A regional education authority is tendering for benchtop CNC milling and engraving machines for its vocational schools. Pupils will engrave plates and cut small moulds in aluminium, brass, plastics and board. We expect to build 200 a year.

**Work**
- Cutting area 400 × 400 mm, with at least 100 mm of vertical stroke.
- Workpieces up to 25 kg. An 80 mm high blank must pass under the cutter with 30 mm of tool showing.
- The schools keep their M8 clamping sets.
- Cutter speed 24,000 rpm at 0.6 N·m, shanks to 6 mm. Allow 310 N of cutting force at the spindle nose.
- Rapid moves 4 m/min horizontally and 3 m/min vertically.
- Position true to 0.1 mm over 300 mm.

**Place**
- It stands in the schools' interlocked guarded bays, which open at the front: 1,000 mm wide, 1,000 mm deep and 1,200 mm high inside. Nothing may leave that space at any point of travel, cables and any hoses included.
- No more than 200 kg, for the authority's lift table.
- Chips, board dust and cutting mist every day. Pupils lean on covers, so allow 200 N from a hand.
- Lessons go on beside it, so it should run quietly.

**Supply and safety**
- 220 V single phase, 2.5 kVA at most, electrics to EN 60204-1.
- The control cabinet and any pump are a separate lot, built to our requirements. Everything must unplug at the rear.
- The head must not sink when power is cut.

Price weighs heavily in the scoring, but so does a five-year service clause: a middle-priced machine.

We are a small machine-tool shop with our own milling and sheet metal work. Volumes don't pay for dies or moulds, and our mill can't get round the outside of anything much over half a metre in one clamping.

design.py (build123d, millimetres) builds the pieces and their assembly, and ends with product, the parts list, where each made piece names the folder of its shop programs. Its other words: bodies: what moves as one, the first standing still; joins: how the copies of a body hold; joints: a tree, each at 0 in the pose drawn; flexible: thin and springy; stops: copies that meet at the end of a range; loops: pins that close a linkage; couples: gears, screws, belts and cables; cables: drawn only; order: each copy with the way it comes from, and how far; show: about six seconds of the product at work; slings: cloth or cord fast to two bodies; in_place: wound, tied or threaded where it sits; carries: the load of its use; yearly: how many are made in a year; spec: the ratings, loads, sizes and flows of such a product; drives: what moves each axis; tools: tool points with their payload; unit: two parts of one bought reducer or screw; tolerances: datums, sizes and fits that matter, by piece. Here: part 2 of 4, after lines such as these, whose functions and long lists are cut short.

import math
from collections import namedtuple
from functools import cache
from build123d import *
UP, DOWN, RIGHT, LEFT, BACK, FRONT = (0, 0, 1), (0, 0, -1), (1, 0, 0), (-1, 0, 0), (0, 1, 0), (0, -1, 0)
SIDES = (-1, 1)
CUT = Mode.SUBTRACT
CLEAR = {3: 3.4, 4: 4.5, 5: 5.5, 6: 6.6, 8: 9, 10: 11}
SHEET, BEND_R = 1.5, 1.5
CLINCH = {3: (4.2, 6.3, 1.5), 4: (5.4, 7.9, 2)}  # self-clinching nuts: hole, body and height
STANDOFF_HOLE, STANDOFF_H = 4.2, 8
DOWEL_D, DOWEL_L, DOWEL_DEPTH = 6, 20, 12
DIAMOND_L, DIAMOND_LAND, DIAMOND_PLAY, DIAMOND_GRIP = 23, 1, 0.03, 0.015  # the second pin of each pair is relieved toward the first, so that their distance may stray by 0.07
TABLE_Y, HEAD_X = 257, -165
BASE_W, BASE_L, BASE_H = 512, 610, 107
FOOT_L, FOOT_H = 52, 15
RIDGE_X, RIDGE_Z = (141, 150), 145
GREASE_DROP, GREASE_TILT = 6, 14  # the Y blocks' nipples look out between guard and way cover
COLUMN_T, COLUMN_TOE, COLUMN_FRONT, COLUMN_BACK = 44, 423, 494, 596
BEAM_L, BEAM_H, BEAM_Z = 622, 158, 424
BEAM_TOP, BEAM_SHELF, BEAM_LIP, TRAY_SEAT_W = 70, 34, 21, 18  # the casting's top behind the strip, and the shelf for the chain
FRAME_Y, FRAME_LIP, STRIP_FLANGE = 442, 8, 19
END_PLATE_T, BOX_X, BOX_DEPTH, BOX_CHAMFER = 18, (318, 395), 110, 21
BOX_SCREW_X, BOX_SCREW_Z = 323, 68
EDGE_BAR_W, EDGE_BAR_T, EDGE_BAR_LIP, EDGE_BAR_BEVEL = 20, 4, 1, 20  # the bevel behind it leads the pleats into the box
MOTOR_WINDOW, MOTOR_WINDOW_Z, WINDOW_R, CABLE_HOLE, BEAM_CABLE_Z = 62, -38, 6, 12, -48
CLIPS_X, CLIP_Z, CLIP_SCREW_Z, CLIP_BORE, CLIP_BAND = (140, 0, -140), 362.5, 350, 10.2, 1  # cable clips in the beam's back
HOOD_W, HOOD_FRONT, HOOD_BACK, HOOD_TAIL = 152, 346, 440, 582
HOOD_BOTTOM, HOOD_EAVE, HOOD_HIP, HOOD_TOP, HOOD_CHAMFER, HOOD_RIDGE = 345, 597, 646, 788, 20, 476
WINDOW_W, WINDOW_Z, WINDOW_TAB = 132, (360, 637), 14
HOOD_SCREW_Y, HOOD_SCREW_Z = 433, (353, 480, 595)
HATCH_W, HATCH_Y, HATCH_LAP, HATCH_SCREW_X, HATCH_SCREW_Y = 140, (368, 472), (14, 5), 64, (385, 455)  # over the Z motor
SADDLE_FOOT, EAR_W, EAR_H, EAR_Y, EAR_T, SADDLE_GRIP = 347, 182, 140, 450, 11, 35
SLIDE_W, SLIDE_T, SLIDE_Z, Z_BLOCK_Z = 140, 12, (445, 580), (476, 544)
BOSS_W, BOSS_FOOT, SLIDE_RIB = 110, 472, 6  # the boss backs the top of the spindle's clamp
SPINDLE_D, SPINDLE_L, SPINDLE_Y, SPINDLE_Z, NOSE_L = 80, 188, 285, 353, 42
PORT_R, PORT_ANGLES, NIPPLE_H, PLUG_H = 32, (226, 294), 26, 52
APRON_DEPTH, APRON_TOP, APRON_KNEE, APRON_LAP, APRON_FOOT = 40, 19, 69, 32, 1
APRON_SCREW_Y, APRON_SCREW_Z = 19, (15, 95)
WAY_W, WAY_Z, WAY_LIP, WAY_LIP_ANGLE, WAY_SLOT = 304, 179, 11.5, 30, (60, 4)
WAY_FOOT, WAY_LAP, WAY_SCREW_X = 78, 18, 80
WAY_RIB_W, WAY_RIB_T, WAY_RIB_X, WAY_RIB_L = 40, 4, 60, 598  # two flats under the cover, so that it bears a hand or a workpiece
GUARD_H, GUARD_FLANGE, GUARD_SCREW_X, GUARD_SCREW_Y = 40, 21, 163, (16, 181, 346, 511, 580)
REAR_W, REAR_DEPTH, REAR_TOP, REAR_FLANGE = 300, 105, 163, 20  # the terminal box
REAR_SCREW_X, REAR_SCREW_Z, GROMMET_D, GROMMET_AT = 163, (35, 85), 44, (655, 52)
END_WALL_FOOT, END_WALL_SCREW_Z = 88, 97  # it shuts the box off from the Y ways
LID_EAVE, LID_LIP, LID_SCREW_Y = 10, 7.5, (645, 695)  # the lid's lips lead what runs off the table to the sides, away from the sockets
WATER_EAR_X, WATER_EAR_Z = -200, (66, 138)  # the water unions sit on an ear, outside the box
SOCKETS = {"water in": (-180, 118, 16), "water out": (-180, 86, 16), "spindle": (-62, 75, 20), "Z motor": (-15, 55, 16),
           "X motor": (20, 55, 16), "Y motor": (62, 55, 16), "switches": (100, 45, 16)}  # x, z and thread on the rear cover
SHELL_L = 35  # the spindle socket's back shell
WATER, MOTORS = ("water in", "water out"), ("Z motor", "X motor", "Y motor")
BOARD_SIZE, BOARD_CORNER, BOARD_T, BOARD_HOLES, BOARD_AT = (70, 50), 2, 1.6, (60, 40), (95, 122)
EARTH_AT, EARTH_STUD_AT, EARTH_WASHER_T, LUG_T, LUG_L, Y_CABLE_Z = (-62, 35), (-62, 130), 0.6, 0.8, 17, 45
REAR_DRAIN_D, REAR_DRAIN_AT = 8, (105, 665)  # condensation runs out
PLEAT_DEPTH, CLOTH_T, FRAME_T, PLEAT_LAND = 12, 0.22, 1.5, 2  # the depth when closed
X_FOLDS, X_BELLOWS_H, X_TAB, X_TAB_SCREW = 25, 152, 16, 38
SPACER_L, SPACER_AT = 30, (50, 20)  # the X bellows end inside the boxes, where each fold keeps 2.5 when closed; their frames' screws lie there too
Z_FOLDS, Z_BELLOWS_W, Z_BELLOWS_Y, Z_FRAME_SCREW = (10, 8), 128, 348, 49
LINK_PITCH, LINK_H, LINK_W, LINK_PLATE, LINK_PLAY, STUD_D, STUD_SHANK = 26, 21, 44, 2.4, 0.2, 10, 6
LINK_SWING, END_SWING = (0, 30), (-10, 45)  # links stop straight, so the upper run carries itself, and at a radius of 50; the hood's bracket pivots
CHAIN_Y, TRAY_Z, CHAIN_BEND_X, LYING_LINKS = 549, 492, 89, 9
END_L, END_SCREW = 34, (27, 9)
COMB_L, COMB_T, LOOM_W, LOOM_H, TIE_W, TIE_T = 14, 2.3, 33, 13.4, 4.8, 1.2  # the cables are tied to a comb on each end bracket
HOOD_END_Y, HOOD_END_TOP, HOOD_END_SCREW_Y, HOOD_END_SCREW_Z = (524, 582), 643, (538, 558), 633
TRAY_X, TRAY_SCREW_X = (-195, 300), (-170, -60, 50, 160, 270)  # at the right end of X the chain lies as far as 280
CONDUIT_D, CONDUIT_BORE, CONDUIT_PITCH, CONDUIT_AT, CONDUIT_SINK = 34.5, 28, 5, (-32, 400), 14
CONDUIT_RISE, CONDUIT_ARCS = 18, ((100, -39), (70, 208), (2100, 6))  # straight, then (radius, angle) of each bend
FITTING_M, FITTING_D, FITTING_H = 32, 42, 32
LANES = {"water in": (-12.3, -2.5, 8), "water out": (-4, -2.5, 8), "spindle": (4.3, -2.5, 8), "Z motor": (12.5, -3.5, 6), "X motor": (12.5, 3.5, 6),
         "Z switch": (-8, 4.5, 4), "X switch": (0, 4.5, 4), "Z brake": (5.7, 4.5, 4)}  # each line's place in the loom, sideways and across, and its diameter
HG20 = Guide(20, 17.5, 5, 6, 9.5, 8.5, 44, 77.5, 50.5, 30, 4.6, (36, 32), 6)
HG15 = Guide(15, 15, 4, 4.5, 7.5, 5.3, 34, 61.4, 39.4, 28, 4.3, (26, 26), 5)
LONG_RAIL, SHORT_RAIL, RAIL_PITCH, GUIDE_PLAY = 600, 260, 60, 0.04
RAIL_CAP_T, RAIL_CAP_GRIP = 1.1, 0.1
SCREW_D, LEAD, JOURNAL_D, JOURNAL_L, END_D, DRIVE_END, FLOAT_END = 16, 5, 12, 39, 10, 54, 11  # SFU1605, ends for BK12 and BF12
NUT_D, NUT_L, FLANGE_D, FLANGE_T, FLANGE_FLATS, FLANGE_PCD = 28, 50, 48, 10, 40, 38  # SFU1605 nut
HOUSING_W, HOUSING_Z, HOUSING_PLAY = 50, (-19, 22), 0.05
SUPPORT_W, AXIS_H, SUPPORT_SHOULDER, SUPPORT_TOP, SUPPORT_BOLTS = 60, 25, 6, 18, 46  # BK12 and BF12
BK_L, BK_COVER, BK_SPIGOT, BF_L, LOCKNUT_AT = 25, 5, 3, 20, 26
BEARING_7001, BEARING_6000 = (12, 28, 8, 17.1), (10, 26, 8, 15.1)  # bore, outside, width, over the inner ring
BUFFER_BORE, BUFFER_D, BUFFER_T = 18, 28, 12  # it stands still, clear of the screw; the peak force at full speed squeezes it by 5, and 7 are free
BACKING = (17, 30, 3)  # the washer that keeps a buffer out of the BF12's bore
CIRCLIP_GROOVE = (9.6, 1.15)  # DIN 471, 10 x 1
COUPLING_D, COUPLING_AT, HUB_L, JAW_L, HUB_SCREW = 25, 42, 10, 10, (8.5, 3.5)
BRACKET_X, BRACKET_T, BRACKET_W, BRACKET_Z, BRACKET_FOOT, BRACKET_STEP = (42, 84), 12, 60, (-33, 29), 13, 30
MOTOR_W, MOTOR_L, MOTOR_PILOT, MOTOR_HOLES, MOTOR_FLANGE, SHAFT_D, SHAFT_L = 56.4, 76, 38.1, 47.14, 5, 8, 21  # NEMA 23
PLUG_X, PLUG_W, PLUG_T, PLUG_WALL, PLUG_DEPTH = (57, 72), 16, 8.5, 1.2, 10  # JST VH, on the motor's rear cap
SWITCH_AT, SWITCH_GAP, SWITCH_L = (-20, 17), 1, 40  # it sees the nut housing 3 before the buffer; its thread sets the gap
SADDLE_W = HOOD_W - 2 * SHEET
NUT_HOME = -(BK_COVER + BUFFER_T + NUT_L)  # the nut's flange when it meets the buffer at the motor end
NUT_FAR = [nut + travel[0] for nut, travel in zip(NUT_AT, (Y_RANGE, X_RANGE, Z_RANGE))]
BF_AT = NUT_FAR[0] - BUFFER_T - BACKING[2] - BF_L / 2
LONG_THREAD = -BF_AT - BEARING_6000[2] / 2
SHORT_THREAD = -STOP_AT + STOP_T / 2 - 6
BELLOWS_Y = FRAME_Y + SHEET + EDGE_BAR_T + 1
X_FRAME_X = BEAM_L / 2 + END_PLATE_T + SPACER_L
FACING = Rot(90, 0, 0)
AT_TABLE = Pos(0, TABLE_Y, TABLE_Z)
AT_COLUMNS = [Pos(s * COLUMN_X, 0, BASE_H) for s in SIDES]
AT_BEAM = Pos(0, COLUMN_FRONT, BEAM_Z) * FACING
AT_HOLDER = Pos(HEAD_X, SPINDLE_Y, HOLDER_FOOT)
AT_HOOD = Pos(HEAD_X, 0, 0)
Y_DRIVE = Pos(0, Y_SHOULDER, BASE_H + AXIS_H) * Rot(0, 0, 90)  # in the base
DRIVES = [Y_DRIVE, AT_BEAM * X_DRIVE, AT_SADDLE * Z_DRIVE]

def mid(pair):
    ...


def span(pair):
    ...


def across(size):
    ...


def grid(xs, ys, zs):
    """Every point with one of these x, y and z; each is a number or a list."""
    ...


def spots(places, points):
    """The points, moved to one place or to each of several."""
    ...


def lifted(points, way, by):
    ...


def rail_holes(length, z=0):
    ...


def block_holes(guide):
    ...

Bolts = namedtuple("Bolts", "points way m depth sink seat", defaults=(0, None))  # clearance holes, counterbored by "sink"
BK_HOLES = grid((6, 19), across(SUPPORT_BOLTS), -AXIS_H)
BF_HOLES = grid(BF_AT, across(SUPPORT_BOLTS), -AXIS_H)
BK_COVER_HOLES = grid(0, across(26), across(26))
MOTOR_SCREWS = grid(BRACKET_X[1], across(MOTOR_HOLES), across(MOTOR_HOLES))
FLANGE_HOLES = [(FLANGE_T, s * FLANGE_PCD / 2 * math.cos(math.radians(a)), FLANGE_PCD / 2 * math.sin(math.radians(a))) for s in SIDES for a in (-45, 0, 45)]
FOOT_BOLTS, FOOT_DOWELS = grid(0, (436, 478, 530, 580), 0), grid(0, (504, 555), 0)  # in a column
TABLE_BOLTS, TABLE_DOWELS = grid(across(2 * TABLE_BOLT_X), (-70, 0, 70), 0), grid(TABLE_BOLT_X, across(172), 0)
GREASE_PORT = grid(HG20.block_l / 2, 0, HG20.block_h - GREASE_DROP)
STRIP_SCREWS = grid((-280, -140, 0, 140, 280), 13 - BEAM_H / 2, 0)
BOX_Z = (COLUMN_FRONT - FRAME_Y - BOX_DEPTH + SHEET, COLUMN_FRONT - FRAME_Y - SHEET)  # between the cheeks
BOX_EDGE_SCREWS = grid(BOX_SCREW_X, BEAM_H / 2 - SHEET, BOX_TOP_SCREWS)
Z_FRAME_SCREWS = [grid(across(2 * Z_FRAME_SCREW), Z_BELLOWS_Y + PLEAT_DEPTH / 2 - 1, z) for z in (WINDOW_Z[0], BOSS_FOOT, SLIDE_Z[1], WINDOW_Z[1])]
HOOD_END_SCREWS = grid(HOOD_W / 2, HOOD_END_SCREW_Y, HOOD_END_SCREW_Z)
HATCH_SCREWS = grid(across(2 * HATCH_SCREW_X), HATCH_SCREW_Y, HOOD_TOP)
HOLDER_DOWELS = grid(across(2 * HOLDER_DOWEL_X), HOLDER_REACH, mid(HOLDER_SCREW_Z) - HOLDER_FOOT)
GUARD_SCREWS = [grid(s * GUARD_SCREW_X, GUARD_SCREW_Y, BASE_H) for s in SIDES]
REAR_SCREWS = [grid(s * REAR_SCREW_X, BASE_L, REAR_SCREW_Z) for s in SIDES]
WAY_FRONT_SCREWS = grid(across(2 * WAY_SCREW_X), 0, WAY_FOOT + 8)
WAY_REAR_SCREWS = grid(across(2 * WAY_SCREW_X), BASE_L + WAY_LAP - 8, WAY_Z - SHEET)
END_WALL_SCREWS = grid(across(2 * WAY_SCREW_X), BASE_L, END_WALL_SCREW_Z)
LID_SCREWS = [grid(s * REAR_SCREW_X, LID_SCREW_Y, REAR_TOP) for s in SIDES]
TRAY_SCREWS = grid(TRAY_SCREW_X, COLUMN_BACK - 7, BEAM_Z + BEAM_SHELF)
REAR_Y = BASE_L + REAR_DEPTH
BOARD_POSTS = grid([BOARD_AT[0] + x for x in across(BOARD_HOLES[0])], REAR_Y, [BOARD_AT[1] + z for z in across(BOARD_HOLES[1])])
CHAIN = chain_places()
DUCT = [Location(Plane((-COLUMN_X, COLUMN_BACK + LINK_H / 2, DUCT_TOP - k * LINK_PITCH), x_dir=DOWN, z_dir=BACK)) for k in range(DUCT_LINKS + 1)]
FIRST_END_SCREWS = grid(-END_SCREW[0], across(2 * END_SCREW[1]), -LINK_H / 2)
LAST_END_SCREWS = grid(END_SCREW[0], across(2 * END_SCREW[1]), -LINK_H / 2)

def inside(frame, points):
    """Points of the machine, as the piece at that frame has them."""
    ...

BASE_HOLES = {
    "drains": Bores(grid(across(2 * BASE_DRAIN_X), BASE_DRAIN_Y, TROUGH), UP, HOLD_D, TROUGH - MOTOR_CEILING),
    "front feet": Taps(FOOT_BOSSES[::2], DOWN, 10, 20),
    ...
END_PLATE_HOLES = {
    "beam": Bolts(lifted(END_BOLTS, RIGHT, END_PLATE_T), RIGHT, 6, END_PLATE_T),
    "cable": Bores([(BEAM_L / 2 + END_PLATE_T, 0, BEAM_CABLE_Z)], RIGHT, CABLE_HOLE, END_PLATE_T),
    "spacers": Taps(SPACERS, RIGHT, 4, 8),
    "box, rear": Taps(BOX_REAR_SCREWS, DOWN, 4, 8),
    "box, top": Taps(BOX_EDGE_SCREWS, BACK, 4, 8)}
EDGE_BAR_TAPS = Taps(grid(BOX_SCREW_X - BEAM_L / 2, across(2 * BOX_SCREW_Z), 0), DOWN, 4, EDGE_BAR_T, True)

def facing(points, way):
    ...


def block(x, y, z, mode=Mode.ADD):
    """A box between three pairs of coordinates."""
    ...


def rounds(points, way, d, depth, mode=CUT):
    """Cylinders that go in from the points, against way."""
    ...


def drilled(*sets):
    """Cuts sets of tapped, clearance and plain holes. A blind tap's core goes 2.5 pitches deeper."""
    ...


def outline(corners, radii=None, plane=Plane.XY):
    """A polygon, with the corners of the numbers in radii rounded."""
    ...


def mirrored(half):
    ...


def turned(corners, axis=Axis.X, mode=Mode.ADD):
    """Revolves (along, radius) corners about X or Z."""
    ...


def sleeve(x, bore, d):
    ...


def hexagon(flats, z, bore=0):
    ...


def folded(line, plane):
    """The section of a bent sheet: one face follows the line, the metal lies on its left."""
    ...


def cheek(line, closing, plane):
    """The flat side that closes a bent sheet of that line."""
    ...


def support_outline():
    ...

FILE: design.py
EDGE_BAR_L = BEAM_H - 2 * SHEET - 1


def make_edge_bar():
    bevel = (EDGE_BAR_T - EDGE_BAR_LIP) / math.tan(math.radians(EDGE_BAR_BEVEL))
    section = [(0, 0), (EDGE_BAR_W, 0), (EDGE_BAR_W, EDGE_BAR_T), (bevel, EDGE_BAR_T), (0, EDGE_BAR_LIP)]
    with BuildPart() as bar:
        extrude(outline(section, plane=Plane.XZ), amount=EDGE_BAR_L / 2, both=True)
        drilled(EDGE_BAR_TAPS)
    return bar.part


# Sheet covers
APRON_LINE = [(-SHEET - 0.3, BASE_H), (-APRON_TOP, BASE_H), (-APRON_DEPTH, APRON_KNEE), (-APRON_DEPTH, APRON_FOOT)]
BOX_LINE = [(BOX_X[0], -BEAM_H / 2), (BOX_X[1] - BOX_CHAMFER, -BEAM_H / 2), (BOX_X[1], BOX_CHAMFER - BEAM_H / 2),
            (BOX_X[1], BEAM_H / 2 - BOX_CHAMFER), (BOX_X[1] - BOX_CHAMFER, BEAM_H / 2), (BOX_X[0], BEAM_H / 2)]
HOOD_LINE = [(HOOD_TAIL, HOOD_EAVE), (HOOD_TAIL, HOOD_HIP), (HOOD_RIDGE, HOOD_TOP), (HOOD_FRONT + HOOD_CHAMFER, HOOD_TOP),
             (HOOD_FRONT, HOOD_TOP - HOOD_CHAMFER), (HOOD_FRONT, HOOD_BOTTOM)]
REAR_LINE = [(BASE_L + 0.3, FOOT_H), (REAR_Y, FOOT_H), (REAR_Y, REAR_TOP)]
OUTER_R = BEND_R + SHEET


def pierced(points, way, d):
    """Holes through the sheet that lies next to the points, on either side."""
    rounds(lifted(points, way, SHEET), way, d, 2 * SHEET)


def make_front_cover():
    with BuildPart() as cover:
        extrude(folded(APRON_LINE, Plane.YZ), amount=BASE_W / 2, both=True)
    return cover.part


def make_front_cheek():
    with BuildPart() as side:
        extrude(cheek(APRON_LINE, [(APRON_LAP, APRON_FOOT), (APRON_LAP, BASE_H)], Plane.YZ), amount=SHEET)
        pierced(grid(0, APRON_SCREW_Y, APRON_SCREW_Z), RIGHT, CLEAR[5])
    return side.part


def make_way_cover():
    lip = (WAY_W / 2 + WAY_LIP * math.cos(math.radians(WAY_LIP_ANGLE)), WAY_Z - WAY_LIP * math.sin(math.radians(WAY_LIP_ANGLE)))
    with BuildPart() as cover:
        extrude(folded(mirrored([lip, (WAY_W / 2, WAY_Z)]), Plane.XZ.offset(-4)), amount=4 - BASE_L - WAY_LAP)
        extrude(folded([(4, WAY_Z), (-SHEET, WAY_Z), (-SHEET, WAY_FOOT)], Plane.YZ), amount=WAY_W / 2 - 1, both=True)
        block(across(WAY_SLOT[0]), (-SHEET, 0), (BASE_H - 1, BASE_H - 1 + WAY_SLOT[1]), CUT)
        pierced(WAY_FRONT_SCREWS, FRONT, CLEAR[4])
        pierced(WAY_REAR_SCREWS, UP, CLEAR[4])
    return cover.part


def make_way_rib():
    with BuildPart() as rib:
        block(across(WAY_RIB_W), across(WAY_RIB_L), (-WAY_RIB_T, 0))
    return rib.part


def make_right_guard():
    line = [(RIDGE_X[1], BASE_H + GUARD_H), (RIDGE_X[1], BASE_H), (RIDGE_X[1] + GUARD_FLANGE, BASE_H)]
    with BuildPart() as guard:
        extrude(folded(line, Plane.XZ), amount=-BASE_L)
        pierced(GUARD_SCREWS[1], UP, CLEAR[4])
    return guard.part


def make_left_guard():
    with BuildPart() as guard:
        add(make_right_guard())
        mirror(about=Plane.YZ, mode=Mode.REPLACE)
    return guard.part


def make_beam_strip():
    edge, front = -BEAM_H / 2, COLUMN_FRONT - FRAME_Y
    with BuildPart() as strip:
        extrude(folded([(edge + FRAME_LIP, front), (edge, front), (edge, 0), (edge + STRIP_FLANGE, 0)], Plane.YZ), amount=BEAM_L / 2 - 0.5, both=True)
        block(across(2 * BOX_X[0] - 1), (edge, edge + SHEET), (OUTER_R + 1, front - OUTER_R - 1))  # the floor runs on to the boxes
        pierced(STRIP_SCREWS, UP, CLEAR[4])
    return strip.part


def make_end_box():
    with BuildPart() as box:
        extrude(folded(BOX_LINE, Plane.XY.offset(BOX_Z[0])), amount=span(BOX_Z))
        pierced(BOX_EDGE_SCREWS, BACK, CLEAR[4])
    return box.part


def make_box_cheek():
    with BuildPart() as side:
        extrude(cheek(BOX_LINE, [], Plane.XY), amount=SHEET)
        pierced(grid(BOX_SCREW_X, across(2 * BOX_SCREW_Z), 0), UP, CLEAR[4])
    return side.part


def make_hood():
    low, high = WINDOW_Z
    with BuildPart() as hood:
        extrude(folded(HOOD_LINE, Plane.YZ), amount=SADDLE_W / 2, both=True)
        block(across(WINDOW_W), (HOOD_FRONT, HOOD_FRONT + SHEET), (low - OUTER_R, high + OUTER_R), CUT)
        for tab in ([(HOOD_FRONT, high + 5), (HOOD_FRONT, high), (HOOD_FRONT + WINDOW_TAB, high)], [(HOOD_FRONT + WINDOW_TAB, low), (HOOD_FRONT, low), (HOOD_FRONT, low - 5)]):
            extrude(folded(tab, Plane.YZ), amount=WINDOW_W / 2 - SHEET, both=True)
        pierced(Z_FRAME_SCREWS[0] + Z_FRAME_SCREWS[3], UP, CLINCH[3][0])
        with BuildSketch(Plane((0, mid(HATCH_Y), HOOD_TOP))):
            RectangleRounded(HATCH_W - 2 * HATCH_LAP[0], span(HATCH_Y) - 2 * HATCH_LAP[1], 4)
        extrude(amount=-SHEET, mode=CUT)
        pierced(HATCH_SCREWS, UP, CLINCH[4][0])
    return hood.part


def make_hood_hatch():
    with BuildPart() as hatch:
        with BuildSketch(Plane((0, mid(HATCH_Y), HOOD_TOP))):
            RectangleRounded(HATCH_W, span(HATCH_Y), 4)
        extrude(amount=SHEET)
        pierced(HATCH_SCREWS, UP, CLEAR[4])
        pierced([(*CONDUIT_AT, HOOD_TOP)], UP, FITTING_M + 0.5)
    return hatch.part


def hood_side(chain):
    with BuildPart() as side:
        extrude(cheek(HOOD_LINE, [(HOOD_BACK, HOOD_BOTTOM), (HOOD_BACK, HOOD_EAVE)], Plane.YZ), amount=SHEET)
        pierced(grid(0, HOOD_SCREW_Y, HOOD_SCREW_Z), RIGHT, CLEAR[4])
        if chain:
            pierced(grid(0, HOOD_END_SCREW_Y, HOOD_END_SCREW_Z), RIGHT, CLINCH[4][0])
    return side.part


def make_left_hood_side():
    return hood_side(False)


def make_right_hood_side():
    return hood_side(True)


def make_rear_cover():
    with BuildPart() as cover:
        extrude(folded(REAR_LINE, Plane.YZ), amount=REAR_W / 2 + 2 * SHEET, both=True)
        ear = [(x, z) for x, zs in ((0, WATER_EAR_Z), (WATER_EAR_X, WATER_EAR_Z[::-1])) for z in zs]
        extrude(outline(ear, {2: 10, 3: 10}, Plane.XZ.offset(-REAR_Y)), amount=SHEET)
        for x, z, m in SOCKETS.values():
            pierced([(x, REAR_Y, z)], BACK, m + 0.3)
        pierced(BOARD_POSTS, BACK, STANDOFF_HOLE)
        pierced([(EARTH_STUD_AT[0], REAR_Y, EARTH_STUD_AT[1])], BACK, 5)
        pierced(grid(across(2 * REAR_DRAIN_AT[0]), REAR_DRAIN_AT[1], FOOT_H), UP, REAR_DRAIN_D)
    return cover.part


def make_end_wall():
    top = WAY_Z - SHEET
    with BuildPart() as wall:
        extrude(folded([(BASE_L + WAY_LAP, top), (BASE_L, top), (BASE_L, END_WALL_FOOT)], Plane.YZ), amount=REAR_W / 2 - 0.5, both=True)
        block(across(BRACKET_W + 2), (BASE_L, BASE_L + SHEET), (END_WALL_FOOT, Y_DRIVE.position.Z + BRACKET_Z[1] + 1), CUT)
        pierced(END_WALL_SCREWS, BACK, CLEAR[4])
        pierced(WAY_REAR_SCREWS, UP, CLINCH[4][0])
    return wall.part


def make_rear_lid():
    front, back, lip = BASE_L + SHEET + 1, REAR_Y + LID_EAVE, REAR_TOP + LID_LIP
    with BuildPart() as lid:
        extrude(folded([(front, lip), (front, REAR_TOP), (back, REAR_TOP), (back, lip)], Plane.YZ), amount=REAR_W / 2 + REAR_FLANGE + 2, both=True)
        pierced(LID_SCREWS[0] + LID_SCREWS[1], UP, CLEAR[4])
    return lid.part


def rear_cheek(grommet):
    x, flange, start = REAR_W / 2, (REAR_SCREW_Z[0] - 12, REAR_SCREW_Z[1] + 12), BASE_L + OUTER_R + 1
    front, back, floor, top = REAR_LINE[0][0], REAR_Y - SHEET, FOOT_H + SHEET, REAR_TOP - OUTER_R - 1
    with BuildPart() as side:
        extrude(outline([(front, floor), (back, floor), (back, top), (front, top)], {1: BEND_R}, Plane.YZ.offset(x)), amount=SHEET)
        extrude(folded([(x + REAR_FLANGE, REAR_TOP), (x, REAR_TOP), (x, top)], Plane.XZ.offset(-back)), amount=back - front)
        pierced(LID_SCREWS[1], UP, CLINCH[4][0])
        block((x, x + SHEET), (BASE_L, start), (flange[0] - 2, flange[1] + 2), CUT)
        extrude(folded([(x, start), (x, BASE_L), (x + REAR_FLANGE, BASE_L)], Plane.XY.offset(flange[0])), amount=span(flange))
        pierced(REAR_SCREWS[1], BACK, CLEAR[4])
        if grommet:
            pierced([(x, *GROMMET_AT)], RIGHT, GROMMET_D)
    return side.part


def make_right_rear_cheek():
    return rear_cheek(False)


def make_left_rear_cheek():
    with BuildPart() as side:
        add(rear_cheek(True))
        mirror(about=Plane.YZ, mode=Mode.REPLACE)
    return side.part


TRAY_END_SCREWS = spots(CHAIN[0], FIRST_END_SCREWS)


def make_chain_tray():
    web, foot = COLUMN_BACK - TRAY_SEAT_W + 1, BEAM_Z + BEAM_SHELF
    line = [(CHAIN_Y - LINK_W / 2, TRAY_Z - SHEET), (web, TRAY_Z - SHEET), (web, foot), (COLUMN_BACK, foot)]
    with BuildPart() as tray:
        extrude(folded(line, Plane.YZ.offset(TRAY_X[0])), amount=span(TRAY_X))
        pierced(TRAY_SCREWS, UP, CLEAR[4])
        pierced(TRAY_END_SCREWS, UP, CLINCH[3][0])
    return tray.part


def make_switch_board():
    with BuildPart() as board:
        with BuildSketch():
            RectangleRounded(*BOARD_SIZE, BOARD_CORNER)
            with GridLocations(*BOARD_HOLES, 2, 2):
                Circle(1.6, mode=CUT)
        extrude(amount=BOARD_T)
    return board.part


# Bought: guides
def rail_section(guide, play=0.0):
    w, h = guide.w / 2 + play, guide.h
    return mirrored([(w, 0), (w, h - 12 + play / 2), (w - 2, h - 10 + play / 2), (w - 2, h - 7 - play / 2), (w, h - 5 - play / 2), (w, h - 2 + play / 2), (w - 2, h + play)])


def rail(guide, length):
    with BuildPart() as piece:
        extrude(outline(rail_section(guide), plane=Plane.YZ), amount=length / 2, both=True)
        rounds(rail_holes(length, guide.h), UP, guide.bore, guide.h)
        rounds(rail_holes(length, guide.h), UP, guide.seat, guide.sink)
    return piece.part


def rail_cap(guide):
    with BuildPart() as cap:
        rounds([(0, 0, 0)], UP, guide.seat + RAIL_CAP_GRIP, RAIL_CAP_T, Mode.ADD)
    return cap.part


def guide_block(guide):
    with BuildPart() as piece:
        block(across(guide.body_l), across(guide.block_w), (guide.gap, guide.block_h))
        block(across(guide.block_l), across(guide.block_w - 1), (guide.gap + 0.3, guide.block_h - 1))  # end caps with their wipers
        if guide is HG20:
            rounds(GREASE_PORT, RIGHT, 6, 7)
        else:
            rounds([(guide.block_l / 2 + 5, 0, guide.block_h - GREASE_DROP)], RIGHT, 6, 5, Mode.ADD)  # grease nipple
        extrude(outline(rail_section(guide, GUIDE_PLAY), plane=Plane.YZ), amount=guide.block_l, both=True, mode=CUT)
        rounds(block_holes(guide), UP, guide.m, guide.thread + 0.5)
    return piece.part


def make_grease_nipple():
    """Its thread runs down from z = 0; its head leans 45 degrees toward x."""
    knee = Pos(0, 0, 4.5)
    with BuildPart() as nipple:
        rounds([(0, 0, 0)], UP, 6, 5, Mode.ADD)
        hexagon(8, (0, 3))
        with Locations(knee):
            Sphere(3.5)
        with Locations(knee * Rot(0, 45, 0) * Pos(0, 0, 4.5)):
            Cylinder(2.4, 6)
            with Locations((0, 0, 3)):
                Cone(3.25, 2, 2.5, align=(Align.CENTER, Align.CENTER, Align.MIN))
    return nipple.part


def make_y_rail():
    return rail(HG20, LONG_RAIL)


def make_x_rail():
    return rail(HG15, LONG_RAIL)


def make_z_rail():
    return rail(HG15, SHORT_RAIL)


def make_large_block():
    return guide_block(HG20)


def make_small_block():
    return guide_block(HG15)


# Bought: the feed drive
CLIP_AT = -LONG_THREAD - BEARING_6000[2] - CIRCLIP_GROOVE[1]


def ball_screw(thread, floating):
    r, end = SCREW_D / 2, END_D / 2
    far = [(-thread, 0), (-thread, r - 0.5)]
    if floating:
        tip, root, edge = -thread - FLOAT_END, CIRCLIP_GROOVE[0] / 2, CLIP_AT + CIRCLIP_GROOVE[1]
        far = [(tip, 0), (tip, end - 0.4), (tip + 0.4, end), (CLIP_AT, end), (CLIP_AT, root), (edge, root), (edge, end), (-thread, end), (-thread, r - 0.5)]
    with BuildPart() as screw:
        turned([*far, (0.5 - thread, r), (0, r), (0, JOURNAL_D / 2), (JOURNAL_L - 0.5, JOURNAL_D / 2), (JOURNAL_L, JOURNAL_D / 2 - 0.5), (JOURNAL_L, end),
                (DRIVE_END - 0.5, end), (DRIVE_END, end - 0.5), (DRIVE_END, 0)])
    return screw.part


def make_long_ball_screw():
    return ball_screw(LONG_THREAD, True)


def make_short_ball_screw():
    return ball_screw(SHORT_THREAD, False)


def make_ball_nut():
    bore = SCREW_D / 2 + 0.04
    with BuildPart() as nut:
        turned([(0, bore), (0, FLANGE_D / 2), (FLANGE_T, FLANGE_D / 2), (FLANGE_T, NUT_D / 2), (NUT_L - 0.5, NUT_D / 2), (NUT_L, NUT_D / 2 - 0.5), (NUT_L, bore)])
        block((0, NUT_L), across(FLANGE_D + 2), across(FLANGE_FLATS), Mode.INTERSECT)
        rounds(FLANGE_HOLES, RIGHT, CLEAR[5], FLANGE_T)
        with Locations(Rot(22.5, 0, 0) * Pos(FLANGE_T / 2, FLANGE_D / 2 + 3, 0)):  # the angled grease nipple
            Box(7, 8, 7)
            with Locations(Pos(-5.5, 1, 0) * Rot(0, 90, 0)):
                Cylinder(2.8, 9)
    return nut.part


def make_fixed_support():
    _, d, w, _ = BEARING_7001
    with BuildPart() as housing:
        extrude(outline(support_outline(), plane=Plane.YZ), amount=BK_L)
        turned([(0, 0), (0, d / 2), (BK_SPIGOT + 2 * w, d / 2), (BK_SPIGOT + 2 * w, 11.5), (BK_L, 11.5), (BK_L, 0)], mode=CUT)
        rounds(BK_HOLES, DOWN, CLEAR[6], AXIS_H + SUPPORT_SHOULDER)
        rounds(BK_COVER_HOLES, LEFT, 3, 9)
    return housing.part


def make_support_cover():
    with BuildPart() as cover:
        block((-BK_COVER, -0.2), across(34), across(34))
        sleeve((-1, BK_SPIGOT), 23, BEARING_7001[1] - 0.05)
        rounds([(0, 0, 0)], RIGHT, 18, BK_COVER)
        drilled(Bolts(lifted(BK_COVER_HOLES, LEFT, BK_COVER), LEFT, 3, BK_COVER))
    return cover.part


def make_floating_support():
    with BuildPart() as housing:
        extrude(outline(support_outline(), plane=Plane.YZ), amount=BF_L / 2, both=True)
        rounds([(BF_L / 2, 0, 0)], RIGHT, BEARING_6000[1], BF_L)
        rounds(lifted(BF_HOLES, LEFT, BF_AT), DOWN, CLEAR[6], AXIS_H + SUPPORT_SHOULDER)
    return housing.part


def ring(bore, d, length):
    with BuildPart() as piece:
        sleeve((0, length), bore, d)
    return piece.part


def bearing_ring(size, inner):
    bore, d, w, between = size
    r, gap = d / 2, between / 2 + 0.05
    with BuildPart() as race:
        turned([(0, bore / 2), (w, bore / 2), (w, between / 2), (0, between / 2)] if inner else [(0, gap), (w, gap), (w, r - 0.3), (w - 0.3, r), (0.3, r), (0, r - 0.3)], Axis.Z)
    return race.part


LOCKNUT_TAP = [(8, 0, 9.5)]


def make_locknut():
    with BuildPart() as nut:
        block((3, JOURNAL_L - LOCKNUT_AT), across(19), across(19))
        sleeve((0, 3), JOURNAL_D, 18)
        rounds([(0, 0, 0)], LEFT, JOURNAL_D, JOURNAL_L)
        rounds(LOCKNUT_TAP, UP, 4, 6)
    return nut.part


def jaws(first, length, play):
    """Four sectors of 45 degrees in a coupling, or every second of them."""
    with BuildSketch(Plane.YZ) as sketch:
        Circle(COUPLING_D / 2)
        Circle(5.5 + play, mode=CUT)
        fan = [(0, 0), *[(COUPLING_D * math.cos(math.radians(a)), COUPLING_D * math.sin(math.radians(a))) for a in (-22.5, 22.5)]]
        with BuildSketch(mode=Mode.INTERSECT):
            for angle in first:
                Polygon(*fan, align=None, rotation=angle)
    extrude(sketch.sketch, amount=length)


def coupling_hub(bore, turn):
    """The hub lies from x = -HUB_L to 0, its jaws beyond."""
    with BuildPart() as hub:
        sleeve((-HUB_L, 0), bore, COUPLING_D)
        jaws((turn, turn + 180), JAW_L - 0.5, 1)
        block((-HUB_L, -1.5), (0, COUPLING_D), across(1), CUT)  # the slit, and the cut that frees it from the jaws
        block((-2, -1.5), (0, COUPLING_D), (-0.5, COUPLING_D), CUT)
        seat = [(-6, *HUB_SCREW)]
        rounds(seat, DOWN, 5.8, COUPLING_D)
        rounds(seat, UP, CLEAR[3], HUB_SCREW[1])
        rounds(seat, UP, 3, COUPLING_D)
    return hub.part


def make_screw_hub():
    return coupling_hub(END_D, 90)


def make_motor_hub():
    return coupling_hub(SHAFT_D, 0)


def make_spider():
    with BuildPart() as spider:
        jaws((45, 135, 225, 315), JAW_L - 1, 0.5)
        sleeve((0, JAW_L - 1), END_D + 0.5, 12.8)
    return spider.part


PLUG_Z = (-MOTOR_W / 2 - PLUG_WALL - PLUG_T, -MOTOR_W / 2 - PLUG_WALL)


def make_stepper(brake=0):
    with BuildPart() as motor:
        with BuildSketch(Plane.YZ):
            RectangleRounded(MOTOR_W, MOTOR_W, 4)
        extrude(amount=MOTOR_L + brake)
        with BuildSketch(Plane.YZ.offset(MOTOR_FLANGE)):
            with GridLocations(MOTOR_HOLES + 8, MOTOR_HOLES + 8, 2, 2):
                RectangleRounded(18, 18, 5, mode=Mode.ADD)
        extrude(amount=MOTOR_L + brake, mode=CUT)
        rounds([(0, 0, 0)], RIGHT, MOTOR_PILOT, 1.6, Mode.ADD)
        rounds(lifted(MOTOR_SCREWS, LEFT, BRACKET_X[1]), LEFT, 5.2, MOTOR_FLANGE)
        turned([(-2, 0), (-2, 4.04), (12, 4.04), (12, 17.1), (62, 17.1), (62, 4.04), (72 + brake, 4.04), (72 + brake, 0)], mode=CUT)
        mouth, floor = PLUG_X[1] - PLUG_DEPTH, PLUG_Z[0] - PLUG_WALL  # the socket, and the window for the plug's latch
        block((mouth, PLUG_X[1] + 2), across(PLUG_W + 2 * PLUG_WALL), (floor, -MOTOR_W / 2))
        block((mouth, PLUG_X[1]), across(PLUG_W + 0.1), (PLUG_Z[0] - 0.05, PLUG_Z[1] + 0.05), CUT)
        block((mouth + 2, mouth + 6), across(5), (floor, PLUG_Z[0]), CUT)
    return motor.part


def make_motor_plug():
    latch = PLUG_X[1] - PLUG_DEPTH + 2.1
    with BuildPart() as plug:
        block(PLUG_X, across(PLUG_W), PLUG_Z)
        extrude(outline([(latch, PLUG_Z[0]), (latch, PLUG_Z[0] - 0.6), (latch + 3, PLUG_Z[0])], plane=Plane.XZ), amount=2, both=True)
    return plug.part


def make_stepper_rotor(brake=0):
    with BuildPart() as rotor:
        turned([(-SHAFT_L, 0), (-SHAFT_L, SHAFT_D / 2), (12.1, SHAFT_D / 2), (12.1, 17), (61.9, 17), (61.9, SHAFT_D / 2), (71 + brake, SHAFT_D / 2), (71 + brake, 0)])
    return rotor.part


def make_home_switch():
    with BuildPart() as switch:
        turned([(0, 0), (0, 3.4), (-0.4, 3.4), (-0.4, 4), (5 - SWITCH_L, 4), (5 - SWITCH_L, 3.2), (-SWITCH_L, 2.6), (-SWITCH_L, 0)], Axis.Z)
    return switch.part


# Bought: the spindle. Its origin is the middle of the body's lower end.
PORTS = [(PORT_R * math.cos(math.radians(a)), PORT_R * math.sin(math.radians(a)), SPINDLE_L) for a in PORT_ANGLES]
NUT_TOP = 12 - NOSE_L


def make_spindle_body():
    r, top = SPINDLE_D / 2, SPINDLE_L
    seams = [p for z in (17, top - 20) for p in ((z - 0.3, r), (z, r - 0.3), (z + 0.3, r))]
    with BuildPart() as body:
        turned([(-11, 7.54), (-11, 14), (-9, 17), (-7, 17), (-7, 25), (-6, 26), (0, 26), (0, r - 1), (1, r), *seams, (top - 1, r), (top, r - 1), (top, 11), (top + 4, 11),
                (top + 4, 9), (top + 12, 9), (top + 12, 0), (160, 0), (160, 7.54), (135, 7.54), (135, 16.3), (50, 16.3), (50, 7.54)], Axis.Z)
        turned([(30, 31), (30, 35), (top - 24, 35), (top - 24, 31)], Axis.Z, CUT)  # the water jacket
        rounds(PORTS, UP, 8, 7)
        rounds(PORTS, UP, 5, 26)
        rounds([(21 * math.cos(a), 21 * math.sin(a), -7) for a in (math.pi * k / 2 for k in range(4))], DOWN, 4, 4)  # for the pin spanner
    return body.part

def make_spindle_shaft():
    nose = 4 - NOSE_L
    with BuildPart() as shaft:
        turned([(nose, 5.5), (nose, 7), (NUT_TOP + 2, 7), (NUT_TOP + 2, 7.5), (50.1, 7.5), (50.1, 16), (134.9, 16), (134.9, 7.5), (158, 7.5), (158, 0),
                (nose + 20, 0), (nose + 20, 3.6), (nose + 13.5, 3.6)], Axis.Z)  # ER11 taper, M14 x 0.75
        for s in SIDES:
            block((s * 6.5, s * 8), across(10), (-24, -15), CUT)  # flats for the 13 mm spanner
    return shaft.part


def make_collet():
    nose = 4 - NOSE_L
    with BuildPart() as collet:
        turned([(nose - 3.5, 3), (nose - 3.5, 4), (nose - 1, 5.5), (nose, 5.5), (nose + 13.5, 3.6), (nose + 13.5, 3)], Axis.Z)  # ER11, for a 6 mm shank
        for wide, thin in ((across(12), across(0.4)), (across(0.4), across(12))):
            block(wide, thin, (nose - 4, nose + 10), CUT)
    return collet.part


def make_collet_nut():
    with BuildPart() as nut:
        turned([(-NOSE_L, 4), (-NOSE_L, 8.5), (1 - NOSE_L, 9.5), (NUT_TOP - 0.5, 9.5), (NUT_TOP, 9), (NUT_TOP, 7), (3 - NOSE_L, 7), (3 - NOSE_L, 5.5), (0.5 - NOSE_L, 4)], Axis.Z)
        with BuildSketch(Plane.XY.offset(-NOSE_L)):
            Circle(12)
            RegularPolygon(17 / 2, 6, major_radius=False, mode=CUT)
        extrude(amount=6, mode=CUT)
    return nut.part


def make_hose_nipple():
    with BuildPart() as nipple:
        turned([(-6, 2.5), (-6, 4), (0, 4), (0, 4.8), (NIPPLE_H - 3, 4.8), (NIPPLE_H - 3, 6), (NIPPLE_H, 5), (NIPPLE_H, 4.05), (NIPPLE_H - 8, 4.05), (NIPPLE_H - 8, 2.5)], Axis.Z)
        hexagon(11, (0, 5), 9)
        hexagon(12, (NIPPLE_H - 12, NIPPLE_H - 3), 9)
    return nipple.part


def make_spindle_plug():
    with BuildPart() as plug:
        turned([(5, 9), (5, 10.5), (11, 10.5), (12, 9.8), (13, 10.5), (18, 10.5), (20, 7.5), (42, 7.5), (42, 6), (PLUG_H, 6), (PLUG_H, 4.05), (30, 4.05), (30, 0), (12, 0), (12, 9)], Axis.Z)
        for s in SIDES:  # the cable clamp and its screws
            block((s * 5, s * 9), across(7), (PLUG_H - 8, PLUG_H - 1))
            rounds([(s * 7, -5.5, PLUG_H - 4.5)], FRONT, 4, 11, Mode.ADD)
    return plug.part


# Bought: bellows. x runs along the travel, y from the front to the back.
def pleats(x, flanks, starts_at_back):
    step = span(x) / flanks
    depth = math.sqrt(PLEAT_DEPTH ** 2 - step ** 2)
    thick = CLOTH_T * math.hypot(1, depth / step) / math.hypot(1, CLOTH_T / step)
    front = [(x[0] + k * step, (PLEAT_DEPTH - depth) * starts_at_back + (depth - thick) * ((k + starts_at_back) % 2)) for k in range(flanks + 1)]
    return outline([*front, *[(u, v + thick) for u, v in front[::-1]]])


def x_bellows(length):
    with BuildPart() as bellows:
        block((0, X_TAB + 0.1), (0, EAR_Y - BELLOWS_Y), across(EAR_H))
        block((X_TAB + 0.05, X_TAB + 0.6), (0, EAR_Y - BELLOWS_Y), across(X_BELLOWS_H))
        rounds(grid(X_TAB / 2, 0, across(2 * X_TAB_SCREW)), FRONT, CLEAR[4], 2)
        extrude(pleats((X_TAB + 0.5, length + 0.1), 2 * X_FOLDS - 1, False), amount=X_BELLOWS_H / 2, both=True)
        block((length, length + FRAME_T), (0, PLEAT_DEPTH), across(X_BELLOWS_H))
        for x, y, z in grid(length, COLUMN_FRONT - SPACER_AT[1] - BELLOWS_Y, across(2 * SPACER_AT[0])):  # the frame's ears
            block((x, x + FRAME_T), (0, y + 6), (z - 10, z + 10))
            rounds([(x, y, z)], LEFT, CLEAR[4], FRAME_T)
    return bellows.part


def z_bellows(length, folds):
    with BuildPart() as bellows:
        extrude(pleats((FRAME_T + PLEAT_LAND, length - FRAME_T - PLEAT_LAND), 2 * folds, True), amount=Z_BELLOWS_W / 2, both=True)
        for x, way in ((0, 1), (length, -1)):  # each frame, and the land of cloth that leaves room for its screws' heads
            block((x, x + way * FRAME_T), (0, PLEAT_DEPTH), across(Z_BELLOWS_W))
            block((x, x + way * (FRAME_T + PLEAT_LAND + 0.1)), (PLEAT_DEPTH - 0.6, PLEAT_DEPTH), across(Z_BELLOWS_W))
            rounds(grid(x, PLEAT_DEPTH / 2 - 1, across(2 * Z_FRAME_SCREW)), (-way, 0, 0), CLEAR[3], FRAME_T)
    return bellows.part


TAB_X = EAR_W / 2 - X_TAB


def make_right_bellows():
    return x_bellows(X_FRAME_X - HEAD_X - TAB_X)


def make_left_bellows():
    return x_bellows(X_FRAME_X + HEAD_X - TAB_X)


def make_spacer():
    with BuildPart() as spacer:
        hexagon(7, (0, SPACER_L))
        rounds([(0, 0, 0)], UP, 4, 6, Mode.ADD)
        rounds([(0, 0, SPACER_L)], UP, 4, 9)
    return spacer.part


def make_lower_bellows():
    return z_bellows(BOSS_FOOT - WINDOW_Z[0], Z_FOLDS[0])


def make_upper_bellows():
    return z_bellows(WINDOW_Z[1] - SLIDE_Z[1], Z_FOLDS[1])


# Bought: the drag chain. A link's fork is at x = 0, its tongue one pitch on; it bends toward +z.
FORK = (LINK_W / 2 - LINK_PLATE, LINK_W / 2)
TONGUE = (FORK[0] - LINK_PLAY - LINK_PLATE, FORK[0] - LINK_PLAY)
BAR_T, INNER_BAR = 2.5, LINK_H / 2 * math.tan(math.radians(LINK_SWING[1] / 2))  # the outer bars meet when straight, the inner ones at the tightest bend


def link_plates(pivot, to, y, hole):
    for s in SIDES:
        block((pivot, to), (s * y[0], s * y[1]), across(LINK_H))
        rounds([(pivot, s * y[1], 0)], (0, s, 0), LINK_H, LINK_PLATE, Mode.ADD)
        rounds([(pivot, s * y[1], 0)], (0, s, 0), hole, LINK_PLATE)


def chain_link(closed):
    web, room, edge = (LINK_PITCH / 2 - 2, LINK_PITCH / 2 + 2), 2 * (TONGUE[0] - LINK_PLAY), LINK_H / 2
    sin, cos = math.sin(math.radians(LINK_SWING[1])), math.cos(math.radians(LINK_SWING[1]))
    nose = [(0, STUD_D / 2), (web[0] * cos, web[0] * sin), ((web[0] - edge * sin) / cos, edge), (0, edge)]
    with BuildPart() as link:
        block(web, across(LINK_W), across(LINK_H))
        block(web, across(2 * TONGUE[0]), (BAR_T - edge, edge - BAR_T * closed), CUT)
        link_plates(0, web[0], FORK, STUD_D + 0.1)
        link_plates(LINK_PITCH, web[1], TONGUE, STUD_SHANK)
        for s in SIDES:  # a nose on each tongue meets the next link, so that open links stop too
            extrude(outline(nose, plane=Plane((LINK_PITCH, s * mid(TONGUE), 0), x_dir=RIGHT, z_dir=FRONT)), amount=LINK_PLATE / 2, both=True)
        block((0, LINK_PITCH), across(room), (-edge, BAR_T - edge))
        if closed:
            block((INNER_BAR, LINK_PITCH - INNER_BAR), across(room), (edge - BAR_T, edge))
    return link.part


def make_chain_link():
    return chain_link(True)


def make_open_link():
    return chain_link(False)


def make_chain_stud():
    with BuildPart() as stud:
        turned([(TONGUE[0], 0), (TONGUE[0], STUD_SHANK / 2), (TONGUE[1], STUD_SHANK / 2), (TONGUE[1], STUD_D / 2), (FORK[1] + 0.2, STUD_D / 2), (FORK[1] + 0.2, 0)], Axis.Z)
    return stud.part


COMB_Z = (-LOOM_H / 2 - COMB_T, -LOOM_H / 2)  # under the middle of the loom


def chain_end(way, plates, hole, screws):
    with BuildPart() as end:
        link_plates(0, way * END_L, plates, hole)
        block((way * (LINK_H / 2 + 1), way * END_L), across(2 * plates[1]), (-LINK_H / 2, BAR_T - LINK_H / 2))
        block((way * (END_L - 2), way * (END_L + COMB_L)), across(LOOM_W), COMB_Z)
        with Locations(*lifted(screws, UP, BAR_T)):
            CounterSinkHole(CLEAR[3] / 2, 6.72 / 2, BAR_T, 90)
    return end.part


def make_first_end():
    return chain_end(-1, TONGUE, STUD_SHANK, FIRST_END_SCREWS)


def make_last_end():
    return chain_end(1, FORK, STUD_D + 0.1, LAST_END_SCREWS)


HOOD_END_HOLES = inside(CHAIN[-1], spots(AT_HOOD, HOOD_END_SCREWS))
HOOD_END_T, HOOD_END_PLAY, HOOD_LOOM_Z = 2, 0.4, 21  # the loom passes under the hood's edge, so far from the last pivot


def make_hood_chain_end():
    wall, top = HOOD_END_HOLES[0][0], CHAIN[-1].position.Z - HOOD_END_TOP
    with BuildPart() as end:
        link_plates(0, wall, FORK, STUD_D + HOOD_END_PLAY)
        block((wall - HOOD_END_T, wall), [y - CHAIN_Y for y in HOOD_END_Y], (top, -LINK_H / 2 - 1))
        for s in SIDES:
            extrude(outline([(wall, top), (wall - 4, top), (0, -LINK_H / 2), (wall, -LINK_H / 2)], plane=Plane.XZ.offset(-s * mid(FORK))), amount=LINK_PLATE / 2, both=True)
        comb = [HOOD_LOOM_Z + z for z in COMB_Z]
        block((wall - HOOD_END_T, wall), across(LOOM_W), (top, comb[1]))
        block((wall, wall + COMB_L), across(LOOM_W), comb)
        rounds(HOOD_END_HOLES, RIGHT, CLEAR[4], HOOD_END_T)
    return end.part


def make_cable_tie():
    y, z = LOOM_W / 2, (COMB_Z[0], LOOM_H / 2)
    with BuildPart() as tie:
        for grow, mode in ((TIE_T, Mode.ADD), (0, CUT)):
            loop = mirrored([(y + grow, z[0] - grow), (y + grow, z[1] + grow)])
            extrude(outline(loop, {1: 2 + grow, 2: 2 + grow}, Plane.YZ), amount=TIE_W / 2, both=True, mode=mode)
        block(across(TIE_W + 2), across(6), (z[1], z[1] + 5))
    return tie.part


def make_cable_clip():
    """Its tab lies on y = 0, and its loop has x as its axis."""
    r, foot = CLIP_BORE / 2, CLIP_SCREW_Z - CLIP_Z
    with BuildPart() as clip:
        rounds([(5, -r, 0)], RIGHT, CLIP_BORE + 2 * CLIP_BAND, 10, Mode.ADD)
        block(across(10), (0, 2 * CLIP_BAND), (foot - 4, 0))
        rounds([(5, -r + 0.05, 0)], RIGHT, CLIP_BORE, 10)
        rounds([(0, 0, foot)], FRONT, CLEAR[3], 2 * CLIP_BAND)
    return clip.part


def make_cable_bush():
    with BuildPart() as bush:
        turned([(-10, 4), (-10, CABLE_HOLE / 2 + 0.2), (0, CABLE_HOLE / 2 + 0.2), (0, 7.5), (1.5, 7.5), (1.5, 5), (0.5, 4)], Axis.Z)
    return bush.part


# Bought: conduit, sockets and grommet
CONDUIT_L = CONDUIT_RISE + sum(r * math.radians(abs(a)) for r, a in CONDUIT_ARCS)


def conduit_axis(s):
    """The point s along the conduit from its fitting, and the way on from there."""
    y, z, angle, s = 0, min(s, CONDUIT_RISE), 0, s - CONDUIT_RISE
    for r, sweep in CONDUIT_ARCS:
        length, r = r * math.radians(abs(sweep)), math.copysign(r, sweep)
        turn = min(max(s, 0), length) / r
        y, z = y + r * (math.cos(angle + turn) - math.cos(angle)), z + r * (math.sin(angle + turn) - math.sin(angle))
        angle, s = angle + turn, s - length
    return (0, y, z), (0, -math.sin(angle), math.cos(angle))


def make_conduit():
    def hoop(s, d):
        point, way = conduit_axis(s)
        return Plane(point, x_dir=RIGHT, z_dir=way) * Face(Wire.make_circle(d / 2), [Wire.make_circle(CONDUIT_BORE / 2)])

    count = 2 * round(CONDUIT_L / CONDUIT_PITCH)
    hoops = [hoop(CONDUIT_L * k / count, CONDUIT_D - 4 * (k % 2)) for k in range(count + 1)]
    skins = [Solid.make_loft(wires, ruled=True).faces() for wires in ([h.outer_wire() for h in hoops], [h.inner_wires()[0] for h in hoops])]
    with BuildPart() as conduit:
        add(Solid(Shell([f for skin in skins for f in skin if f.geom_type != GeomType.PLANE] + [hoops[0], hoops[-1]])))
    return conduit.part


def make_conduit_fitting():
    r, m = FITTING_D / 2, FITTING_M / 2
    with BuildPart() as fitting:
        turned([(-11, CONDUIT_BORE / 2), (-11, m), (0, m), (0, r), (FITTING_H - 6, r), (FITTING_H - 6, r - 1.5), (FITTING_H - 3, r - 1.5), (FITTING_H - 3, r), (FITTING_H, r),
                (FITTING_H, CONDUIT_D / 2), (CONDUIT_SINK, CONDUIT_D / 2), (CONDUIT_SINK, CONDUIT_BORE / 2)], Axis.Z)
        for s in SIDES:  # the latches that hold the conduit
            block((s * (r - 2), s * r), across(16), (FITTING_H - 19, FITTING_H - 8), CUT)
            block((s * (r - 3), s * (r - 0.5)), across(11), (FITTING_H - 19, FITTING_H - 11))
    return fitting.part


def panel_nut(m, flats, height):
    with BuildPart() as nut:
        hexagon(flats, (0, height), m)
    return nut.part


def socket(m, pins):
    """A round socket: its flange lies on z = 0, its thread goes through the panel."""
    with BuildPart() as piece:
        turned([(-12, 0), (-12, m / 2), (0, m / 2), (0, m / 2 + 2), (2, m / 2 + 2), (2, m / 2), (10, m / 2), (10, m / 2 - 1.5), (3, m / 2 - 1.5), (3, 0)], Axis.Z)
        with Locations((0, 0, 6)), PolarLocations(m / 4, pins, 180 / pins):
            Cylinder(m / 20, 6)
        block((m / 2 - 2.5, m / 2 - 1), across(1.5), (3, 10))  # the key
    return piece.part


def make_spindle_socket():
    m = SOCKETS["spindle"][2]
    with BuildPart() as piece:
        add(socket(m, 3))
        rounds([(0, 0, 10)], UP, m / 10, 7, Mode.ADD)  # the earth pin makes first and breaks last
        turned([(-12, 0), (-12, 9), (10 - SHELL_L, 9), (10 - SHELL_L, 7.5), (-SHELL_L, 7), (-SHELL_L, 4), (-20, 4), (-20, 0)], Axis.Z)  # back shell with its gland
    return piece.part


def make_water_bulkhead():
    """A push-in union: each hose goes 15 deep into it, past a release ring."""
    half = [(18, 4), (18, 7), (16.5, 7), (16.5, 5.5), (15, 5.5), (15, 8)]
    with BuildPart() as union:
        turned([(3, 3), (3, 4), *half, *[(-z, r) for z, r in half[::-1]], (-3, 4), (-3, 3)], Axis.Z)
        hexagon(19, (0, 4), 15)
    return union.part


def earth_washer(bore, d):
    with BuildPart() as washer:
        with BuildSketch():
            Circle(d / 2)
            Circle(bore / 2, mode=CUT)
            with PolarLocations(d / 2, 12):
                Rectangle(2.4, 0.8, mode=CUT)
        extrude(amount=EARTH_WASHER_T)
    return washer.part


def make_earth_lug():
    with BuildPart() as lug:
        with BuildSketch():
            Circle(4.75)
            Rectangle(LUG_L - 7, 4, align=(Align.MIN, Align.CENTER))
            Circle(2.65, mode=CUT)
        extrude(amount=LUG_T)
        rounds([(LUG_L, 0, 2.3)], RIGHT, 4.4, 9, Mode.ADD)
        rounds([(LUG_L, 0, 2.3)], RIGHT, 3, 6)
    return lug.part


def make_grommet():
    r = GROMMET_D / 2
    with BuildPart() as grommet:
        turned([(-3, 0), (-3, r + 3), (0, r + 3), (0, r), (SHEET, r), (SHEET, r + 3), (SHEET + 3, r + 3), (SHEET + 3, 0)])
        for name, (side, over, d) in LANES.items():
            if name not in WATER:
                rounds([(-3, -side, -over)], LEFT, d, SHEET + 6)
    return grommet.part


# Standard parts
HEADS = {"ISO4762": {3: (5.5, 3, 2.5), 4: (7, 4, 3), 5: (8.5, 5, 4), 6: (10, 6, 5), 8: (13, 8, 6), 10: (16, 10, 8)},
         "ISO7045": {3: (5.6, 2.4, 0), 4: (8, 3.1, 0), 5: (9.5, 3.7, 0)}, "ISO7380": {3: (5.7, 1.65, 2), 4: (7.6, 2.2, 2.5)}, "ISO10642": {3: (6.72, 1.86, 2)}}


@cache
def screw(standard, m, length):
    d, h, key = HEADS[standard][m]
    head = {"ISO4762": [(0, m / 2), (0, d / 2), (0.9 * h, d / 2), (h, 0.45 * d)], "ISO7045": [(0, m / 2), (0, d / 2), (0.45 * h, d / 2), (0.8 * h, 0.42 * d), (h, 0.3 * d)],
            "ISO7380": [(0, m / 2), (0, d / 2), (0.15 * h, d / 2), (0.6 * h, 0.4 * d), (h, 0.22 * d)], "ISO10642": [(-h, m / 2), (0, d / 2)]}[standard]
    top = head[-1][0]
    with BuildPart() as piece:
        turned([(-length, 0), (-length, 0.39 * m), (0.11 * m - length, m / 2), *head, (top, 0)], Axis.Z)
        if key:
            with BuildSketch(Plane.XY.offset(top)):
                RegularPolygon(key / 2, 6, major_radius=False)
            extrude(amount=-0.55 * h, mode=CUT)
        else:
            block(across(m), across(m / 5), (0.4 * h, h), CUT)
            block(across(m / 5), across(m), (0.4 * h, h), CUT)
    return piece.part


def make_dowel():
    r = DOWEL_D / 2
    with BuildPart() as pin:
        turned([(0, 0), (0, r - 0.6), (0.6, r), (DOWEL_L - 0.6, r), (DOWEL_L, r - 0.6), (DOWEL_L, 0)], Axis.Z)
    return pin.part


def make_diamond_pin():
    """Its round shank is pressed in below z = 0; its head bears on two lands, at +x and -x. The floors of its two holes shut it in."""
    shank, r, land, end = (DOWEL_D + DIAMOND_GRIP) / 2, (DOWEL_D - DIAMOND_PLAY) / 2, DIAMOND_LAND / 2, DIAMOND_L / 2
    with BuildPart() as pin:
        turned([(-end, 0), (-end, shank - 0.3), (0.3 - end, shank), (0, shank), (0, r), (end - 0.6, r), (end, r - 0.6), (end, 0)], Axis.Z)
        with BuildSketch():
            Circle(r + 1)
            Polygon(*mirrored([(0, 0.3 - r), (r, -land), (r + 0.5, 0), (r, land), (0, r - 0.3)]), align=None, mode=CUT)
        extrude(amount=end, mode=CUT)
    return pin.part


def clinch_nut(m):
    hole, d, h = CLINCH[m]
    with BuildPart() as nut:
        turned([(-0.9, m / 2), (-0.9, hole / 2), (0, hole / 2), (0, d / 2), (h, d / 2), (h, m / 2)], Axis.Z)
    return nut.part


def make_earth_stud():
    with BuildPart() as stud:
        turned([(0, 0), (0, 2.5), (11.4, 2.5), (12, 1.9), (12, 0)], Axis.Z)
    return stud.part


def make_buffer_washer():
    bore, d, t = BACKING
    with BuildPart() as washer:
        turned([(0, bore / 2), (t, bore / 2), (t, d / 2), (0, d / 2)], Axis.Z)
    return washer.part


def make_set_screw():
    with BuildPart() as piece:
        turned([(-4, 0), (-4, 1.55), (-3.5, 2), (0, 2), (0, 0)], Axis.Z)
        with BuildSketch():
            RegularPolygon(1, 6, major_radius=False)
        extrude(amount=-1.5, mode=CUT)
    return piece.part


def make_standoff():
    with BuildPart() as post:
        turned([(0, 1.5), (0, STANDOFF_HOLE / 2), (STANDOFF_H, STANDOFF_HOLE / 2), (STANDOFF_H, 1.5)], Axis.Z)
    return post.part


def make_circlip():
    with BuildPart() as clip:
        with BuildSketch():
            with Locations((-0.4, 0)):
                Circle(6.2)
            with Locations((6, 0)):  # the lugs, with holes for the pliers
                RectangleRounded(4.2, 7.5, 1.5)
            Circle(CIRCLIP_GROOVE[0] / 2, mode=CUT)
            Rectangle(9, 1, align=(Align.MIN, Align.CENTER), mode=CUT)
            with Locations((6.3, -2), (6.3, 2)):
                Circle(0.75, mode=CUT)
        extrude(amount=1)
    return clip.part


# Places of the small parts
def screws(frame, holes, grip=0):
    """Screws for a set of holes in the piece at that frame: their heads lie in the counterbores, or grip above the face."""
    return [frame * place for place in facing(lifted(holes.points, holes.way, grip - getattr(holes, "sink", 0)), holes.way)]


def on_drives(points, way, grip=0, frames=DRIVES):
    return [frame * place for frame in frames for place in facing(lifted(points, way, grip), way)]


def along(*xs, frames=DRIVES):
    return [frame * Pos(x, 0, 0) for frame in frames for x in xs]


def studs(places):
    return [place * Rot(-90 * s, 0, 0) for place in places for s in SIDES]


HERE = Pos()
TURNED, LYING = Rot(0, 0, 180), Rot(0, 90, 0)
HUBS = [along(COUPLING_AT + HUB_L), [place * TURNED for place in along(COUPLING_AT + HUB_L + JAW_L)]]
BEARINGS_AT = (BK_SPIGOT, BK_SPIGOT + BEARING_7001[2])
BUFFERS = [drive * Pos(x, 0, 0) for drive, far in zip(DRIVES, NUT_FAR) for x in (far - BUFFER_T, NUT_HOME + NUT_L)]
SWITCHES = on_drives(grid(*SWITCH_AT, HOUSING_Z[0]), UP, -SWITCH_GAP)
AT_FITTING = AT_HOOD * Pos(*CONDUIT_AT, HOOD_TOP + SHEET)
AT_CONDUIT = AT_FITTING * Pos(0, 0, CONDUIT_SINK)
AT_BOARD = Pos(BOARD_AT[0], REAR_Y - STANDOFF_H, BOARD_AT[1]) * FACING
AT_EARTH = Location(Plane((EARTH_AT[0], BASE_L, EARTH_AT[1]), x_dir=UP, z_dir=BACK))
AT_LUG = AT_EARTH * Pos(0, 0, EARTH_WASHER_T)
AT_TERMINAL = screws(HERE, BASE_HOLES["earth terminal"])[0]
AT_SOCKETS = {name: facing([(x, REAR_Y, z)], BACK)[0] for name, (x, z, m) in SOCKETS.items()}
SOCKET_NUTS = {name: place * Pos(0, 0, -SHEET - 4) for name, place in AT_SOCKETS.items()}
AT_STUD = Location(Plane((EARTH_STUD_AT[0], REAR_Y, EARTH_STUD_AT[1]), x_dir=DOWN, z_dir=FRONT))
STUD_LUGS = [AT_STUD * Pos(0, 0, SHEET + EARTH_WASHER_T + k * LUG_T) * Rot(0, 0, -90 * k) for k in range(2)]
AT_BUSHES = [AT_BEAM * facing(END_PLATE_HOLES["cable"].points, RIGHT)[0], facing(BASE_HOLES["switch cable"].points, BACK)[0]]
AT_TIES = [CHAIN[-1] * Pos(HOOD_END_HOLES[0][0] + COMB_L / 2, 0, HOOD_LOOM_Z),
           *[place * Pos(way * (END_L + COMB_L / 2), 0, 0) for place, way in ((CHAIN[0], -1), (DUCT[0], -1), (DUCT[-1], 1))]]
SMALL_CLINCH = [place for points, way in ((spots(AT_HOOD, Z_FRAME_SCREWS[0]), DOWN), (spots(AT_HOOD, Z_FRAME_SCREWS[3]), UP), (TRAY_END_SCREWS, DOWN))
                for place in facing(lifted(points, way, SHEET), way)]
LARGE_CLINCH = [place for points, way in ((WAY_REAR_SCREWS, DOWN), (spots(AT_HOOD, HOOD_END_SCREWS), LEFT), (spots(AT_HOOD, HATCH_SCREWS), DOWN), (LID_SCREWS[0] + LID_SCREWS[1], DOWN))
                for place in facing(lifted(points, way, SHEET), way)]
PIN_PAIRS = [*[(spots(column, FOOT_DOWELS), RIGHT, DOWN) for column in AT_COLUMNS], (spots(AT_TABLE, TABLE_DOWELS), RIGHT, UP), (spots(AT_HOLDER, HOLDER_DOWELS), UP, FRONT)]
